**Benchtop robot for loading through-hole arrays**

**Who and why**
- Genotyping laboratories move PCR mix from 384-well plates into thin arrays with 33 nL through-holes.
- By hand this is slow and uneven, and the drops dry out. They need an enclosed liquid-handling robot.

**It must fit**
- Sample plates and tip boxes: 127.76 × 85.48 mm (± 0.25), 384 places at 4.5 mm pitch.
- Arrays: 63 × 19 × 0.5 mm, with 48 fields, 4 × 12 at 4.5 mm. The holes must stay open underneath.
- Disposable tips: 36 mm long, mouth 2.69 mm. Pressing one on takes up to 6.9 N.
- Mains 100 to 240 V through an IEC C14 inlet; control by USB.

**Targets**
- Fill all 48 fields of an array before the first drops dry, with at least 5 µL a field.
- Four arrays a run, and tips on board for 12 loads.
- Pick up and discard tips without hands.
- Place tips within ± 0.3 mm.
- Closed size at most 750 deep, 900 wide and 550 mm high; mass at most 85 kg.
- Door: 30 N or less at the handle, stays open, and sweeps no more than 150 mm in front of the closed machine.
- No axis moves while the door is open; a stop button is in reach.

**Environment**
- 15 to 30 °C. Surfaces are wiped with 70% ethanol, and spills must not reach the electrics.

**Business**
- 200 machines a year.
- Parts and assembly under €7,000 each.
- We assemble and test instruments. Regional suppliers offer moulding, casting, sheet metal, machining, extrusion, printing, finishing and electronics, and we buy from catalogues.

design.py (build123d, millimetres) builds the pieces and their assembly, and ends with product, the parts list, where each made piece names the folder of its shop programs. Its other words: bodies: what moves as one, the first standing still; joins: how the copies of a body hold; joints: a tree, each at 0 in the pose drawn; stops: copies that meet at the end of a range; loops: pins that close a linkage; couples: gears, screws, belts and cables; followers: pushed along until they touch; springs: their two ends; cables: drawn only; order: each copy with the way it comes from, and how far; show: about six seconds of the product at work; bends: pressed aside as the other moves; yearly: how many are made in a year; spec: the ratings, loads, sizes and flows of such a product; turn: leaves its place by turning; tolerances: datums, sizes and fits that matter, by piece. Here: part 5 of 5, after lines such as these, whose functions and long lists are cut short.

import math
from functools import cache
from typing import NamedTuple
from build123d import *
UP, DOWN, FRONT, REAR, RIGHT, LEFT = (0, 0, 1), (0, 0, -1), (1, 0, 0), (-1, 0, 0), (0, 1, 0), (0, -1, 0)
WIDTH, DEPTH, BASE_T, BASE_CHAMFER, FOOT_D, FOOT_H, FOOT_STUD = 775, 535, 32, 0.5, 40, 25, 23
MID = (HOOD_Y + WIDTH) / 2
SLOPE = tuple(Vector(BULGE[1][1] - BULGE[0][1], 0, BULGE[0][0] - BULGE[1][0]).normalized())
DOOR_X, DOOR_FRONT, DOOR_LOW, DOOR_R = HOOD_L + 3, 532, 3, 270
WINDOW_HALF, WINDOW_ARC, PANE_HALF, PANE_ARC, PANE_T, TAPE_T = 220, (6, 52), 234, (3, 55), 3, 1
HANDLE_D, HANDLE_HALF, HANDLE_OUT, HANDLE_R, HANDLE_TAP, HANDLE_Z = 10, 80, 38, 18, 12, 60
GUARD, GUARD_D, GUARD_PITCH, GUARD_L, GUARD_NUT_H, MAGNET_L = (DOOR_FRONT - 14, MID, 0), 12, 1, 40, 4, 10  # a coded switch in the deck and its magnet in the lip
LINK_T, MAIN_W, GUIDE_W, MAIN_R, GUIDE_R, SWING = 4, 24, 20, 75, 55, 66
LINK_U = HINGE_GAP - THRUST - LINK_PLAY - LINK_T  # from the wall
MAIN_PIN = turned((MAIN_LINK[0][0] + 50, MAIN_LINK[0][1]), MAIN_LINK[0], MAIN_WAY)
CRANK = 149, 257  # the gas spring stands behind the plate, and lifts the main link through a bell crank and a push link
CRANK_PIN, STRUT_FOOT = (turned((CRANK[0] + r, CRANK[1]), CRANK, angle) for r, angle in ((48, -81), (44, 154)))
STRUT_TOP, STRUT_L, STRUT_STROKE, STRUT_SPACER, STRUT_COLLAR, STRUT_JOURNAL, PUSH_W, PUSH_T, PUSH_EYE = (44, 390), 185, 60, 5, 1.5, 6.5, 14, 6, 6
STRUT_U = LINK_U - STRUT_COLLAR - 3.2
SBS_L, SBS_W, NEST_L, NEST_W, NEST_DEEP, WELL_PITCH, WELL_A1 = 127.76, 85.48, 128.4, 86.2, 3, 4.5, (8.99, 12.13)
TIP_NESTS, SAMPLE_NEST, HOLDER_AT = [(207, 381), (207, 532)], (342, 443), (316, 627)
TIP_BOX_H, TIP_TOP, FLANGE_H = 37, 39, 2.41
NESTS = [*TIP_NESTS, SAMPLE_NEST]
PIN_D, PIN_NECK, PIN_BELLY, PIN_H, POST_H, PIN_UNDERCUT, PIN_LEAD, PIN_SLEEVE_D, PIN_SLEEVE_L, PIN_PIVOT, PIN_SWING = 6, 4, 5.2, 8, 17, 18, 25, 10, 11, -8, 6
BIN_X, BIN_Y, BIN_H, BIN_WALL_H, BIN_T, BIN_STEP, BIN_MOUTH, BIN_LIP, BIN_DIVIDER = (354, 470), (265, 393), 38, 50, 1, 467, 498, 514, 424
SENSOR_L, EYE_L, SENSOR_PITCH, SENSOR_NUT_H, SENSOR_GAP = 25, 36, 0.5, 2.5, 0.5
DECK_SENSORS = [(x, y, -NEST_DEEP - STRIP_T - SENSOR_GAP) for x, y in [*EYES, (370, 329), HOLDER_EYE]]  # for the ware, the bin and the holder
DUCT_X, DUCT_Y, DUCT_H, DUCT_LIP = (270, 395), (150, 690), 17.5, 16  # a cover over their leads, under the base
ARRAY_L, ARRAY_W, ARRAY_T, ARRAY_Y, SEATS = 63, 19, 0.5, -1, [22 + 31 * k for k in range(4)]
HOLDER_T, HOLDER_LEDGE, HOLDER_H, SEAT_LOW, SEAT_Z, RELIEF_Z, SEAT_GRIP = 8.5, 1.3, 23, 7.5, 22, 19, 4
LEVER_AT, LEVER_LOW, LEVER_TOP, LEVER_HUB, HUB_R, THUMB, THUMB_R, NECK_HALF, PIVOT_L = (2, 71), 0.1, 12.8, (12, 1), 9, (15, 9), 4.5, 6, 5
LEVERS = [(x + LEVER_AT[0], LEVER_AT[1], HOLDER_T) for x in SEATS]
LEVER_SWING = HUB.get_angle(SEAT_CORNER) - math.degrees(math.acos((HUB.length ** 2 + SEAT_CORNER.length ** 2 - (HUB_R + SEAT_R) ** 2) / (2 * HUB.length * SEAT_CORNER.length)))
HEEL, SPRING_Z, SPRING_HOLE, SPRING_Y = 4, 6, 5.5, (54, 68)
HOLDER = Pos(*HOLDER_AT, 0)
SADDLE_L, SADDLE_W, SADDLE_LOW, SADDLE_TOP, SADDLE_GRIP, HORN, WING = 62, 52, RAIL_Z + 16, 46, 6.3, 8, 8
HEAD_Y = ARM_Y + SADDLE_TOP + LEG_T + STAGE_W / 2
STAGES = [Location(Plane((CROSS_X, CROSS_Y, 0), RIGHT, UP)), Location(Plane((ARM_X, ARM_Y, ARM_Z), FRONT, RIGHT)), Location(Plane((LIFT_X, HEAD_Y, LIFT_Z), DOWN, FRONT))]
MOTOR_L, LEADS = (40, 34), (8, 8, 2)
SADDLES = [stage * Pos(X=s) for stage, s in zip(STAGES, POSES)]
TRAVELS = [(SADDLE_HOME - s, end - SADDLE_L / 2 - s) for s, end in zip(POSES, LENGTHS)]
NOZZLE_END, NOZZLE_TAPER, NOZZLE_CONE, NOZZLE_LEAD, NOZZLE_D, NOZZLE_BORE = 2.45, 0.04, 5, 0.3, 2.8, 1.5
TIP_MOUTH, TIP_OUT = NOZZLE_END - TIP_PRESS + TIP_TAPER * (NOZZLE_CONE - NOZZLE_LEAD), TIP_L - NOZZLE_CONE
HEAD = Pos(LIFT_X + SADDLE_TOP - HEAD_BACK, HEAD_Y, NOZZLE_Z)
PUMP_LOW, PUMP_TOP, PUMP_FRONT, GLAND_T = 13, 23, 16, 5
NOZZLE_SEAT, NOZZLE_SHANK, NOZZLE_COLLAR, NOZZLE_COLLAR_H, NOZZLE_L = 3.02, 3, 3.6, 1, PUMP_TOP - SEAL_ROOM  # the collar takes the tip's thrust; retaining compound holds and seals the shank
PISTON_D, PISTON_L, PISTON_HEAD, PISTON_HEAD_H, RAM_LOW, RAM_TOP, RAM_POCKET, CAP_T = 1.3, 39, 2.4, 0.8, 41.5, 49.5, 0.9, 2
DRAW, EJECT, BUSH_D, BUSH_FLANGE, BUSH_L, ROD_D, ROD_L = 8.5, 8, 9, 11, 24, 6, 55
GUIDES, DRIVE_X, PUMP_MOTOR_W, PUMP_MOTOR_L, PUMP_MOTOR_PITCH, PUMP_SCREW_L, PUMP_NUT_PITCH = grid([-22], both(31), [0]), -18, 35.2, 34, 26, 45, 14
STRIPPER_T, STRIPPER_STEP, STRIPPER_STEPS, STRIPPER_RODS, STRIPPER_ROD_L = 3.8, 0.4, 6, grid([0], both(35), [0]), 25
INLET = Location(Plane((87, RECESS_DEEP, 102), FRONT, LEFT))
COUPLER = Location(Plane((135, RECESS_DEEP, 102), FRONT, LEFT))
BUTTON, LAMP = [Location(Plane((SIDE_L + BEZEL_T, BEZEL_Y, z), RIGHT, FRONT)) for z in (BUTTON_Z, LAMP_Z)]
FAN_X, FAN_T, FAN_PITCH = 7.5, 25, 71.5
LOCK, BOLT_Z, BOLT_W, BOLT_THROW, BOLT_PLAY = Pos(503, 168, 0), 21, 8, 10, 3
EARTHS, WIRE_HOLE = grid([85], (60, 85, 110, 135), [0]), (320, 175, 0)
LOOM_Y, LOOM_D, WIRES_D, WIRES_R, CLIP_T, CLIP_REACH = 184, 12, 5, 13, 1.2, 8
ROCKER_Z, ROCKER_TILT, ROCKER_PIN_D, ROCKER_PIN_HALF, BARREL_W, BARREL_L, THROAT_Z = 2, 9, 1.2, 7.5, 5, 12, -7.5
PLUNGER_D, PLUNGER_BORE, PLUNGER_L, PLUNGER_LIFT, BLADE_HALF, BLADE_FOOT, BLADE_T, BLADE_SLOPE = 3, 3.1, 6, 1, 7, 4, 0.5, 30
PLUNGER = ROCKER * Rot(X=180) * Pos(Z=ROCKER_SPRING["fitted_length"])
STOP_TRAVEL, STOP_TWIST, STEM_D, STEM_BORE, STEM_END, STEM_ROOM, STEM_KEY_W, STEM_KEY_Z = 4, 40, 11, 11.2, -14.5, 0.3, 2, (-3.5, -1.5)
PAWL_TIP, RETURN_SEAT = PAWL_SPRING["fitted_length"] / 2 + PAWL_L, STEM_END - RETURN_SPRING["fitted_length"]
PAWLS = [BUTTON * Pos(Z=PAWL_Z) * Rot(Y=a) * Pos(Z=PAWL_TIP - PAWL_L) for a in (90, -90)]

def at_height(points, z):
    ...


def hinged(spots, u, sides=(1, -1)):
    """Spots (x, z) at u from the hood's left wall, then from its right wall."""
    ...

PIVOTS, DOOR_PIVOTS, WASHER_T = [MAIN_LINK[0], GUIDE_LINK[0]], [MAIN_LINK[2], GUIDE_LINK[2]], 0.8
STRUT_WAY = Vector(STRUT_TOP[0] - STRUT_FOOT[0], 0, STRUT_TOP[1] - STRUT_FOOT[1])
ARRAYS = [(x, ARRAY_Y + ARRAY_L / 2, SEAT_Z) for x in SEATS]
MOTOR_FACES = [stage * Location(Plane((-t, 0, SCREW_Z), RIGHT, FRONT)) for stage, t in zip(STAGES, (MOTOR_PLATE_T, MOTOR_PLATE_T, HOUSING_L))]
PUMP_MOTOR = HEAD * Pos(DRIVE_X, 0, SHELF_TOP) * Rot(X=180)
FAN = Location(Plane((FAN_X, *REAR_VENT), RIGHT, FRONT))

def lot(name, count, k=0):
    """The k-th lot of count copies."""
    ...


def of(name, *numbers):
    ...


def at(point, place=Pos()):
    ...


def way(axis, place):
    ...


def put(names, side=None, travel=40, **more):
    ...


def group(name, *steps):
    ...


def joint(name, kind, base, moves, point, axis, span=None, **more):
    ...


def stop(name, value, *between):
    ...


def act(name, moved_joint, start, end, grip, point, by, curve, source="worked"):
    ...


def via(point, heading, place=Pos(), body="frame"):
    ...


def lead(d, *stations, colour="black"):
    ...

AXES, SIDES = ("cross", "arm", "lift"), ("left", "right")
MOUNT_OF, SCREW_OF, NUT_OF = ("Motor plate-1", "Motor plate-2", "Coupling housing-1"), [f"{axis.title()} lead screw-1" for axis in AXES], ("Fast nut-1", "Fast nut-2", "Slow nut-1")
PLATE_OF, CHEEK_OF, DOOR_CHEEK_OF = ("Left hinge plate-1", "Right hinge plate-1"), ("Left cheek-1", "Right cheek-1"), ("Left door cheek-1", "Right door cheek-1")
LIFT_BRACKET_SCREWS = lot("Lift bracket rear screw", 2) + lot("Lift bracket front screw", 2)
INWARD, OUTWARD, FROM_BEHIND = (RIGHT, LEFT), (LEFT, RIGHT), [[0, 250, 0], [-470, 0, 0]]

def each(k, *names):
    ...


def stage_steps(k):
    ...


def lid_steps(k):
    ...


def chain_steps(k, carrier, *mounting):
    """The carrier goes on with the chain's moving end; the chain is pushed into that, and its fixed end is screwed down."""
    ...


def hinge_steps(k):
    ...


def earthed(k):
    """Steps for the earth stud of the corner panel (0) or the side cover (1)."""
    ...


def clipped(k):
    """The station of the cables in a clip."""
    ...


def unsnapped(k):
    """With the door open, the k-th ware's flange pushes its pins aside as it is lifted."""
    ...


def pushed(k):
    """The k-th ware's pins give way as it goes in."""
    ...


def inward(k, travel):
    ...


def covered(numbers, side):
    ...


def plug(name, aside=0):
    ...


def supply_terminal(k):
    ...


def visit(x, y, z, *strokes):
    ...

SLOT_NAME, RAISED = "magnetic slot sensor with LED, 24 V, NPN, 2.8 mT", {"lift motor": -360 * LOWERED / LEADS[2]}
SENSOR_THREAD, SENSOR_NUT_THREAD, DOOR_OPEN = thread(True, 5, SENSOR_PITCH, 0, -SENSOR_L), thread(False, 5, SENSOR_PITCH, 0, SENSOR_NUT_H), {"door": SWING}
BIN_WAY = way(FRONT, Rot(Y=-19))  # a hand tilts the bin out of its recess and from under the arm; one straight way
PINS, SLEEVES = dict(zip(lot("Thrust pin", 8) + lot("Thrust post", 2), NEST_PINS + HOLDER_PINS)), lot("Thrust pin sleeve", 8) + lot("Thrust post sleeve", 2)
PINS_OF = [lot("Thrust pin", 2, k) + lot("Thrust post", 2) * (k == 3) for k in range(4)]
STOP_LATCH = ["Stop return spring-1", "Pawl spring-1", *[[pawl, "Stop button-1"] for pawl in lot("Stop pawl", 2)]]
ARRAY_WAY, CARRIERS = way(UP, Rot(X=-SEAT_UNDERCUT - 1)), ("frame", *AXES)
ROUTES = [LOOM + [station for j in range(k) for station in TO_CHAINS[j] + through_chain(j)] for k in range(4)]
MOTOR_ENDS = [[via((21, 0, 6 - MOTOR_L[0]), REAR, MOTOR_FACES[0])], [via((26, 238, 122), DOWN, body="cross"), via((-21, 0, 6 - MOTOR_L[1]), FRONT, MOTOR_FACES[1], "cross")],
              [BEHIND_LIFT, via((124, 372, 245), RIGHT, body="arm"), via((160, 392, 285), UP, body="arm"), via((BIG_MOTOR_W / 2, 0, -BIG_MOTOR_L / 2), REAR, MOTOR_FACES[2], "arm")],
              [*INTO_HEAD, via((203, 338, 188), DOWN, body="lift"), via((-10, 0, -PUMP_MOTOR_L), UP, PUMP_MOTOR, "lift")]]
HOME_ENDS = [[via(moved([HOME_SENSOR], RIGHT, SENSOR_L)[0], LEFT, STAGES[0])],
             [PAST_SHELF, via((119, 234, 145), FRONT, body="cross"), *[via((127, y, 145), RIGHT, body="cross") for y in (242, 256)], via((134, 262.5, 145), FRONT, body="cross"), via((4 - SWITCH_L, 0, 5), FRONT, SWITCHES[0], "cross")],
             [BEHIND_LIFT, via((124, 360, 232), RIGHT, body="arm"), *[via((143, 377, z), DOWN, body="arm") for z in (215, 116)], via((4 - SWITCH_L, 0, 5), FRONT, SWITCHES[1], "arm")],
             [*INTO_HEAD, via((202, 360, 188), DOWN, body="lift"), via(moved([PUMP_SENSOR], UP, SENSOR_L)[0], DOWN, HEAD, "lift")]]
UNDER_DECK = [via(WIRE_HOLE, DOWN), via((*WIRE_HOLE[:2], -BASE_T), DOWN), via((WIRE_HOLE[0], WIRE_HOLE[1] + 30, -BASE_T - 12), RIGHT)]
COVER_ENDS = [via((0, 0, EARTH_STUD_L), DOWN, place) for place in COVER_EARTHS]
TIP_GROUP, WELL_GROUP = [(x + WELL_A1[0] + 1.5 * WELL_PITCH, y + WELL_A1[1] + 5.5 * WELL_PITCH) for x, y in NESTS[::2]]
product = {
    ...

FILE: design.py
    "joints": [
        *[joint(axis, "slide", base, axis, at((0, 0, SADDLE_LOW), SADDLES[k]), way(FRONT, STAGES[k]), TRAVELS[k]) for k, (axis, base) in enumerate(zip(AXES, ("frame", *AXES)))],
        *[joint(f"{axis} motor", "hinge", base, f"{axis} screw", at((0, 0, 0), MOTOR_FACES[k]), way(REAR, STAGES[k]), [360 * t / LEADS[k] for t in TRAVELS[k]]) for k, (axis, base) in enumerate(zip(AXES, ("frame", *AXES)))],
        joint("pistons", "slide", "lift", "pistons", at((GUIDES[0][0], 0, RAM_LOW), HEAD), UP, (-EJECT, DRAW)),
        joint("pump motor", "hinge", "lift", "pistons screw", at((0, 0, 0), PUMP_MOTOR), DOWN, (-360 * EJECT, 360 * DRAW)),

        joint("stripper", "slide", "lift", "stripper", at((0, 0, PUMP_LOW), HEAD), DOWN, (0, EJECT - 0.5)),
        *[joint(pin.lower(), "hinge", "frame", pin.lower(), at((0, 0, PIN_PIVOT), place), way(RIGHT, place), (0, PIN_SWING)) for pin, place in PINS.items()],
        joint("door", "hinge", "frame", "left main link", at(hinged(PIVOTS, LINK_U)[0]), LEFT, (0, SWING), holds_by=["Gas spring tube-1", "Gas spring rod-1"]),
        joint("door pivot", "hinge", "left main link", "door", at(hinged(DOOR_PIVOTS, LINK_U)[0]), LEFT),
        joint("right main link", "hinge", "frame", "right main link", at(hinged(PIVOTS, LINK_U)[2]), LEFT),
        *[j for k, side in enumerate(SIDES) for j in (
            joint(f"{side} guide link", "hinge", "frame", f"{side} guide link", at(hinged(PIVOTS[1:], LINK_U)[k]), LEFT),
            joint(f"{side} bell crank", "hinge", "frame", f"{side} bell crank", at(hinged([CRANK], LINK_U)[k]), LEFT),
            joint(f"{side} push link", "hinge", f"{side} bell crank", f"{side} push link", at(hinged([CRANK_PIN], STRUT_U)[k]), LEFT),
            joint(f"{side} strut top", "hinge", "frame", f"{side} gas spring tube", at(hinged([STRUT_TOP], STRUT_U)[k]), LEFT),
            joint(f"{side} strut", "slide", f"{side} gas spring tube", f"{side} gas spring rod", at(hinged([STRUT_FOOT], STRUT_U)[k]), -STRUT_WAY.normalized(), (STRUT_L - STRUT_STROKE - STRUT_WAY.length, STRUT_L - STRUT_WAY.length)))],
        joint("bin", "slide", "frame", "bin", at((BIN_DIVIDER, sum(BIN_Y) / 2, 0)), BIN_WAY, (0, 12), loose=True, after=DOOR_OPEN),
        joint("holder", "slide", "frame", "holder", at((SBS_L / 2, SBS_W / 2, 0), HOLDER), UP, (0, 20), loose=True, after=unsnapped(3)),
        *[joint(name, "slide", "frame", name, at((x + SBS_W / 2, y + SBS_L / 2, 0)), UP, (0, 15), loose=True, after=unsnapped(k)) for k, (name, (x, y)) in enumerate(zip(("tip box 1", "tip box 2", "sample plate"), NESTS))],
        # With no array in its seat a clamp turns on past 0, to the holder's wall
        *[joint(f"clamp {n}", "hinge", "holder", f"clamp {n}", at(p, HOLDER), DOWN, (0, LEVER_SWING)) for n, p in enumerate(LEVERS, 1)],
        *[joint(f"array {n}", "slide", "holder", f"array {n}", at(p, HOLDER), ARRAY_WAY, (0, 10), loose=True, after={**DOOR_OPEN, f"clamp {n}": LEVER_SWING}) for n, p in enumerate(ARRAYS, 1)],
        joint("rocker", "hinge", "frame", "rocker", at((0, 0, ROCKER_Z), INLET), way(RIGHT, INLET), (0, 2 * ROCKER_TILT)),
        joint("rocker plunger", "slide", "rocker", "rocker plunger", at((0, 0, 0), INLET * PLUNGER), way(DOWN, INLET * PLUNGER), (0, PLUNGER_LIFT)),
        joint("stop button", "turn-slide", "frame", "stop head", at((0, 0, 27), BUTTON), REAR, range={"slide": [0, STOP_TRAVEL], "turn": [0, STOP_TWIST]}, after={"stop button.slide": STOP_TRAVEL}),
        *[joint(f"pawl {n}", "slide", "stop head", f"pawl {n}", at((0, 0, 0), place), way(DOWN, place), (0, PAWL_TIP - STEM_D / 2)) for n, place in enumerate(PAWLS, 1)],
        joint("lock", "slide", "frame", "bolt", at((0, 20, BOLT_Z), LOCK), RIGHT, (0, BOLT_THROW)),
        joint("fan", "hinge", "frame", "fan", at((0, 0, 0), FAN), FRONT),
    ],
    "loops": [
        {"between": ["door", "right main link"], "at": at(hinged(DOOR_PIVOTS, LINK_U)[2]), "axis": LEFT},
        *[{"between": ["door", f"{side} guide link"], "at": at(hinged(DOOR_PIVOTS[1:], LINK_U)[k]), "axis": LEFT} for k, side in enumerate(SIDES)],
        *[{"between": [f"{side} {a}", f"{side} {b}"], "at": at(hinged([pin], STRUT_U)[k]), "axis": LEFT} for k, side in enumerate(SIDES) for a, b, pin in (("main link", "push link", MAIN_PIN), ("bell crank", "gas spring rod", STRUT_FOOT))],
    ],
    "couples": [  # the head's weight keeps the lift's nut on one flank
        *[{"follows": axis, "drive": f"{axis} motor", "ratio": LEADS[k] / 360, "between": [NUT_OF[k], SCREW_OF[k]], "starts": LEADS[k] // 2} for k, axis in enumerate(AXES)],
        {"follows": "pistons", "drive": "pump motor", "ratio": 1 / 360, "between": ["Pump nut-1", "Pump lead screw-1"]},
    ],
    "followers": [{"joint": "stripper", "between": ["Stripper rod-1", "Piston plate-1"], "toward": -1},
                  {"joint": "rocker plunger", "between": ["Rocker plunger-1", "Contact blade-1"], "toward": -1},
                  *[{"joint": f"pawl {n}", "between": [f"Stop pawl-{n}", "Stop button-1"], "toward": -1} for n in (1, 2)]],
    "stops": [
        *[stop(axis, TRAVELS[k][0], f"Saddle-{k + 1}", MOUNT_OF[k]) for k, axis in enumerate(AXES)],
        *[stop(axis, TRAVELS[k][1], *each(k + 1, "Saddle", "End plate")) for k, axis in enumerate(AXES)],
        stop("pistons", -EJECT, "Guide bush-1", "Gland-1"), stop("pistons", DRAW, "Guide bush-1", "Motor shelf-1"), stop("stripper", 0, "Comb plate-1", "Pump block-1"),
        stop("door", 0, "Door bumper-1", "Base-1"), stop("door", SWING, "Main link-1", "Hinge spacer-1"),
        *[stop(f"clamp {n}", LEVER_SWING, *each(n, "Clamp lever", "Array seat")) for n in range(1, 5)],
        *[stop("rocker", end, "Mains rocker-1", "Mains inlet-1") for end in (0, 2 * ROCKER_TILT)],
        *[stop(f"stop button.{move}", end, "Stop button head-1", "Stop button-1") for move, most in (("slide", STOP_TRAVEL), ("turn", STOP_TWIST)) for end in (0, most)],
    ],
    "bends": [[f"Side pad-{n}", f"Array-{n}"] for n in range(1, 5)],
    "springs": [
        *[{"copy": f"Gas spring rod-{k + 1}", "from": ["frame", at(hinged([STRUT_TOP], STRUT_U)[k])], "to": [f"{side} bell crank", at(hinged([STRUT_FOOT], STRUT_U)[k])]} for k, side in enumerate(SIDES)],
        *[{"copy": f"Stripper spring-{n}", "from": ["stripper", at((x, y, PUMP_LOW + STRIPPER_ROD_L), HEAD)], "to": ["lift", at((x, y, PUMP_TOP), HEAD)]} for n, (x, y, _) in enumerate(STRIPPER_RODS, 1)],
        *[{"copy": f"Clamp spring-{n}", "from": ["holder", at((x + HEEL, SPRING_Y[0], z + SPRING_Z), HOLDER)], "to": [f"clamp {n}", at((x + HEEL, SPRING_Y[1], z + SPRING_Z), HOLDER)]} for n, (x, _, z) in enumerate(LEVERS, 1)],
        {"copy": "Rocker spring-1", "from": ["rocker", at((0, 0, ROCKER_Z), INLET)], "to": ["rocker plunger", at((0, 0, 0), INLET * PLUNGER)]},
        {"copy": "Pawl spring-1", "from": ["pawl 1", at((0, 0, 0), PAWLS[0])], "to": ["pawl 2", at((0, 0, 0), PAWLS[1])]},
        {"copy": "Stop return spring-1", "from": ["frame", at((0, 0, RETURN_SEAT), BUTTON)], "to": ["stop head", at((0, 0, STEM_END), BUTTON)]},
    ],
    "order": [
        put("Base-1"), put(lot("Deck sensor", 5) + ["Guard switch-1"], DOWN, 50), put(lot("Deck sensor nut", 5) + ["Guard nut-1"], DOWN),
        *[put(copy, DOWN, 20) for copy in ("Wire clip-1", "Clip washer-4", "Clip screw-4", "Wire duct-1", lot("Duct screw", 6))],
        *[put([f"Foot-{n}", f"Foot stud-{n}"], DOWN) for n in range(1, 7)],
        put(["Sensor strip-1", "Holder plate-1"], UP), put(lot("Strip screw", 4) + lot("Holder plate screw", 3) + ["Holder key-1"], UP),
        put(lot("Short bar", 4) + lot("Middle bar", 3) + ["Long bar-1"], UP), put(lot("Bar screw", 16), UP), *[put([sleeve, pin], UP) for sleeve, pin in zip(SLEEVES, PINS)],
        put("Kerb-1", UP), put("Cable gland-1", RIGHT), put("Cable gland nut-1", LEFT, 20),
        group("supply", put(["Power supply-1", "Terminal cover-1"]), put("Supply stand-1", DOWN), put(lot("Supply lock washer", 4), DOWN), put(lot("Supply screw", 4), DOWN)), put("@supply", UP), put(lot("Stand screw", 4), UP),
        *stage_steps(0), put("@cross stage", UP), put(lot("Cross mount screw", 8), UP, 60), *lid_steps(0), put("Arm bracket-1", UP), put(lot("Arm bracket screw", 4), UP), put(lot("Saddle dowel", 2), UP),
        *stage_steps(1), put("@arm stage", UP, 100), put(lot("Arm mount screw", 6), LEFT), *lid_steps(1), put("Lift bracket-1", RIGHT), put(LIFT_BRACKET_SCREWS, RIGHT), put(lot("Saddle dowel", 2, 1), RIGHT),
        *stage_steps(2), group("lift", put("@lift stage"), *lid_steps(2)),
        put("Lift back plate-1", FRONT, 60), put("@lift", FRONT, 60), put(lot("Lift mount screw", 4), REAR),
        group("stripper", put("Comb plate-1"), put("Stripper-1", DOWN), *[put(comb, side) for comb, side in zip(lot("Long comb", 2) + lot("Short comb", 2), (FRONT, REAR, RIGHT, LEFT))]),
        group("ram", put("Piston plate-1"), put(lot("Guide bush", 2), DOWN), put("Pump nut-1", UP), put(lot("Pump nut screw", 2), UP)),
        group("pump drive", put("Motor shelf-1"), put("Home sensor-2", UP), put("Home sensor nut-2", UP), put(["Pump motor-1", "Pump lead screw-1"], UP, 50), put(lot("Pump motor screw", 4), DOWN)),
        group("head", put("Pump block-1"), put(lot("Nozzle", 48), DOWN), put(lot("Guide rod", 2), UP), put(lot("Piston seal", 48), UP, 10), put("Gland-1", UP, 50), put(lot("Gland screw", 4), UP),
              put("@stripper", DOWN), put(lot("Stripper spring", 2), UP), put(lot("Stripper rod", 2), UP), put(lot("Stripper nut", 2), DOWN), put("@ram", UP, 60),
              put(lot("Piston", 48), UP, 50), put("Piston cap-1", UP), put(lot("Piston cap screw", 4), UP), put("@pump drive", UP, 60), put("Head plate-1", REAR), put(lot("Back screw", 6), REAR)),
        put("@head", FRONT), put(lot("Head screw", 4), FRONT), put(lot("Saddle dowel", 2, 2), FRONT), put("Head cover-1", FRONT, 80), put(of("Head cover screw", 1, 2), LEFT, 20), put(of("Head cover screw", 3, 4, 5), RIGHT),
        *chain_steps(0, "Chain shelf-1", put("@cross chain end", UP, 60), put(lot("Chain shelf screw", 2), UP)),
        *chain_steps(1, "Chain carrier-1", put("@arm chain end", REAR, 60), put(lot("Carrier screw", 2), REAR)),
        *chain_steps(2, "Chain hanger-1", put("@lift chain end", path=[[0, 0, 10], [120, 0, 0]]), put(lot("Hanger screw", 2), path=[[0, 0, 12], [0, 120, 0]])),
        put(lot("Board spacer", 6), UP), put("Controller board-1", UP), put(lot("Board screw", 6), UP), *[put(lot(name, 4), UP) for name in ("Earth lock washer", "Earth ring terminal", "Earth screw")], put(["Door lock-1", "Lock bolt-1"], UP),
        *[put(lot(name, 3), UP) for name in ("Loom clip", "Clip washer", "Clip screw")],
        group("fan", put("Fan bracket-1"), put(lot("Fan clinch nut", 4), REAR), put(["Fan frame-1", "Fan rotor-1"], FRONT), put(lot("Fan screw", 4), FRONT)), put("@fan", UP), put(lot("Deck screw", 6), UP),
        group("corner", put("Corner panel-1"), put("Recess-1", RIGHT), *earthed(0), put(each(1, "Mains inlet", "Mains rocker", "Rocker spring", "Rocker plunger", "Contact blade", "Voltage window"), LEFT, 70), put("USB coupler-1", LEFT), put(lot("Coupler screw", 2), LEFT), put(lot("Coupler nut", 2), RIGHT), put("Rating plate-1", LEFT)),
        put("@corner", LEFT, 220), put(of("Deck screw", 7, 8), UP),
        group("side cover", put("Side wall-1"), put("Side shell-1", LEFT), put("Side top-1", UP), *earthed(1), put(lot("Wall clinch nut", 2), FRONT), put("Card pocket-1", LEFT), put("Bezel-1", FRONT),
              put([*each(1, "Stop button", "Stop button head", "Pawl spring", "Stop return spring"), *lot("Stop pawl", 2)], FRONT), put("Stop button nut-1", REAR), put("Power lamp-1", FRONT), put("Power lamp nut-1", REAR)),
        put("@side cover", UP, 240), put(of("Deck screw", 9, 10), UP), *covered((15, 16), REAR),
        *hinge_steps(0), *hinge_steps(1),
        group("hood", put("Hood-1"), *[put(lot("Hinge stud", 3, k), INWARD[k]) for k in (0, 1)], put(lot("Hood clinch nut", 12), FRONT, 10),
              *[step for k in (0, 1) for step in (put(lot("Hinge spacer", 3, k), INWARD[k]), put(f"@{SIDES[k]} hinge", path=[inward(k, 14.2), [0, 0, -100], inward(k, 20), [0, 0, -320]]), put(lot("Hinge nut", 3, k), INWARD[k]))],
              *covered((17, 18), REAR)),
        put("@hood", UP, 420), *[put(f"Deck screw-{k + 11}", path=[[0, 0, 20], [-18, 0, 0], inward(k, 30), [-130, 0, 0]]) for k in (0, 1)],
        *[put(of("Deck screw", k + 13, k + 15), path=[[0, 0, 20], inward(k, 30), [350, 0, 0]]) for k in (0, 1)],
        group("holder", put("Array holder-1"), put(lot("Array seat", 4), UP), put(lot("Seat screw", 8), DOWN), put(lot("Side pad", 4), UP), put(lot("Clamp spring", 4), RIGHT), put(lot("Array", 4), ARRAY_WAY),
              *[step for n in range(1, 5) for step in (group(f"clamp {n}", put(f"Clamp lever-{n}"), put(f"Clamp tab-{n}", UP), put(lot("Tab screw", 2, n - 1), DOWN)), put(f"@clamp {n}", RIGHT))], put(lot("Clamp pivot", 4), DOWN)),
        put("@holder", UP, aside=pushed(3)), put("Sample plate-1", UP, aside=pushed(2)), *[put(f"Tip box-{k + 1}", path=[[0, 0, 55], [350, 0, 0]], aside=pushed(k)) for k in (0, 1)],
        group("bin", put("Waste bin-1"), put("Bin divider-1", UP)), put("@bin", BIN_WAY, 220),
        group("door", put("Door skin-1"), put(DOOR_CHEEK_OF[0], LEFT), put(DOOR_CHEEK_OF[1], RIGHT), put(lot("Door clinch nut", 2), path=[[0, -8, 0], [0, 0, 30], [0, 60, 0]]), *[put(lot("Door stud", 2, k), INWARD[k]) for k in (0, 1)],
              *[put(pane, way(REAR, Rot(Y=-sum(PANE_ARC) / 2))) for pane in ("Window tape-1", "Window-1")], put("Handle-1", FRONT), put("Handle strip-1", REAR), put(lot("Handle screw", 2), REAR),
              put(lot("Door bumper", 2) + ["Guard magnet-1"], DOWN, 20), put("Guard nut-2", UP, 15),
              *[step for k in (0, 1) for step in (put(f"Door block-{k + 1}", INWARD[k]), put(lot("Door nut", 2, k), INWARD[k]))]),
        put("@door", FRONT, 270), *[put(lot("Door pivot screw", 2, k), path=[inward(k, 250), [-420, 0, 0]]) for k in (0, 1)],
        put("Liner spacer-1", path=FROM_BEHIND), put("Door liner-1", path=[[45, 0, 0], *FROM_BEHIND]),
        *[put(copy, path=[[0, 8, 0], [45, 0, 0], *FROM_BEHIND]) for copy in (lot("Liner washer", 2), lot("Liner screw", 2))], put("Liner post screw-1", path=FROM_BEHIND),
        *[step for k in (0, 1) for step in (group(f"{SIDES[k]} cheek", put(CHEEK_OF[k]), put(lot("Cheek clinch nut", 2, k), FRONT, 10), put(f"Cheek clinch nut-{k + 5}", -Vector(SLOPE), 10)), put(f"@{SIDES[k]} cheek", REAR))],
        *covered(range(19, 23), REAR), put("Rear panel-1", REAR, 100), *covered(range(1, 13), REAR), *covered((13, 14), SLOPE),
    ],
    "cables": [
        *[lead(2.4, via((x, -16, -42), DOWN, INLET), supply_terminal(k), colour=colour) for k, (x, colour) in enumerate(((-7, "brown"), (7, "blue")))],
        *[lead(2.4, via(earth, UP), end, colour="green") for earth, end in zip(EARTHS, (COVER_ENDS[0], via((0, -20, -42), UP, INLET), supply_terminal(2), COVER_ENDS[1]))],
        *[lead(2.4, plug("supply", aside), via((285, 75 + aside, 58), REAR), via((125, 115 + aside, 58), REAR), supply_terminal(k), colour=colour) for k, aside, colour in ((3, 2.5, "black"), (5, -2.5, "red"))],
        lead(4, plug("usb"), via((300, 40, 70), REAR), via((0, 0, -16), UP, COUPLER), colour="grey"),
        lead(3, plug("fan"), via((200, 130, 66), REAR), via((38, -30, FAN_T), DOWN, FAN)),
        lead(4, plug("stop"), via((400, 95, 45), FRONT), via((0, 0, -30), UP, BUTTON)),
        lead(3, plug("lamp"), via((0, 0, -18), UP, LAMP)),
        lead(3, plug("lock"), via((0, -27, 15), RIGHT, LOCK)),
        *[lead(2.5, plug(f"eye {n}"), *UNDER_DECK, via((x, y - 25, -BASE_T - 14), RIGHT), via((x, y, z - EYE_L), UP)) for n, (x, y, z) in enumerate(DECK_SENSORS, 1)],
        lead(WIRES_D - 1, plug("door"), *UNDER_DECK, via((DUCT_X[1] - 22, MID, -BASE_T - 6), FRONT), *[via((x, MID, 2.5 - BASE_T), FRONT) for x in (DUCT_X[1] - 3, 450)], clipped(3),
             via((GUARD[0] - WIRES_R, MID, -GUARD_L - WIRES_R), FRONT), via(at_height([GUARD], -GUARD_L)[0], UP)),
        *[lead(4.5, plug(name), *route, *end) for name, route, end in zip((*AXES, "piston"), ROUTES, MOTOR_ENDS)],
        *[lead(2.5, plug(f"home {n}"), *route, *end) for n, (route, end) in enumerate(zip(ROUTES, HOME_ENDS), 1)],
    ],
    "show": [
        {"light": True, "seconds": 0.2}, {"move": DOOR_OPEN | RAISED, "seconds": 1}, *visit(*TIP_GROUP, TIP_TOP - NEST_DEEP - NOZZLE_CONE), *visit(*WELL_GROUP, TIP_OUT + 0.5, DRAW),
        *visit(HOLDER_AT[0] + SEATS[0], HOLDER_AT[1] + ARRAYS[0][1], SEAT_Z + ARRAY_T + TIP_OUT, 0), *visit(BIN_DIVIDER - 40, HEAD_Y, BIN_H + TIP_OUT, -EJECT, 0),
    ],
    "tolerances": {"Nozzle": {"features": [{"at": [NOZZLE_SHANK / 2, 0, PUMP_LOW + 4], "size": "h7"}]},
                   "together": [["Saddle", carried] for carried in ("Arm bracket", "Lift bracket", "Head plate")]},
    "spec": {
        "size": [None, WIDTH, None], "volts": 230, "watts": 150, "meets": ["water", "ethanol"], "wetted": ["Waste bin-1"], "range_c": [15, 30],
        "mates": [["Base-1", "SBS nest"], ["Sample plate-1", "wells 384"]],
        "work": [{"drive": "cross motor", "by": "motor", "out": "cross", "travel": 340, "newtons": 20, "rated": 315},  # running torques: three quarters of the holding ones
                 {"drive": "arm motor", "by": "motor", "out": "arm", "travel": 245, "newtons": 15, "rated": 210},
                 {"drive": "lift motor", "by": "motor", "out": "lift", "travel": 60, "newtons": 330, "rated": 490},
                 {"drive": "pump motor", "by": "motor", "out": "pistons", "travel": 16, "newtons": 150, "rated": 135}],
        "acts": [
            act("key press", "rocker", 0, 2 * ROCKER_TILT, "Mains rocker-1", at((6.5, 0, 6), INLET), ["Rocker spring-1", ["Rocker plunger-1", "Contact blade-1"]], [[0, 4.1], [2.5, 3.9], [6, 1.8], [9, 0.5], [12, -0.7], [15.5, -2.1], [2 * ROCKER_TILT, -2.2]]),
            act("door", "door", 0, SWING, "Handle-1", at((DOOR_FRONT + HANDLE_OUT, MID, HANDLE_Z)), [], [[0, 22], [5, 14], [11, 8], [22, 3], [44, 0], [53, -2], [SWING, -7]]),  # weight and friction, less the gas springs
            act("plate in nest", "sample plate", 15, 0, "Sample plate-1", at((SAMPLE_NEST[0] + SBS_W / 2, SAMPLE_NEST[1] + SBS_L / 2, 11)), PINS_OF[2], [[15, -0.3], [7.2, -0.3], [5.2, 18], [2.8, 8], [0, -1]]),
            act("tip box in nest", "tip box 2", 15, 0, "Tip box-2", at((TIP_NESTS[1][0] + SBS_W - 3.5, TIP_NESTS[1][1] + SBS_L / 2, TIP_BOX_H - NEST_DEEP)), PINS_OF[1], [[15, -0.7], [7.2, -0.7], [5.2, 18], [2.8, 8], [0, -1]]),
            act("open an array's clamp", "clamp 1", 0, LEVER_SWING, "Clamp lever-1", at((LEVERS[0][0] + THUMB[0], LEVERS[0][1] + THUMB[1], HOLDER_T + LEVER_TOP), HOLDER), ["Clamp spring-1"], [[0, 1.6], [LEVER_SWING, 2]]),
            act("thin pick", "array 1", 0, 10, "Array-1", at((SEATS[0], 51, SEAT_Z + ARRAY_T / 2), HOLDER), [["Side pad-1", "Array-1"]], [[0, 1], [1, 1], [2, 0.03], [10, 0.03]]),
            act("lift the array holder", "holder", 0, 20, "Array holder-1", at((SBS_L / 2, SBS_W - HOLDER_LEDGE, 6), HOLDER), PINS_OF[3], [[0, 31], [2.8, 35], [5.2, 20], [7.2, 4.5], [20, 4.5]]),
            act("pull the waste bin out", "bin", 0, 12, "Waste bin-1", at((BIN_LIP, sum(BIN_Y) / 2, BIN_H - 7)), [], [[0, 1.5], [12, 1.5]]),
            act("emergency stop", "stop button.slide", 0, STOP_TRAVEL, "Stop button head-1", at((0, 0, 27), BUTTON), STOP_LATCH, [[0, 5.4], [0.55, 5.7], [0.6, 12.7], [1.35, 20.7], [2, 11.5], [2.5, 7.7], [3.5, 0], [STOP_TRAVEL, -4.5]]),
            act("twist the stop button free", "stop button.turn", 0, STOP_TWIST, "Stop button head-1", at((15, 0, 19), BUTTON), STOP_LATCH, [[0, 6], [10, 14], [20, 31], [30, 62], [35, 30], [STOP_TWIST, 11]]),
        ],
        "loads": [{"on": "Pump block-1", "newtons": 330, "way": UP, "at": at((0, 0, PUMP_LOW), HEAD)}],
    },
}
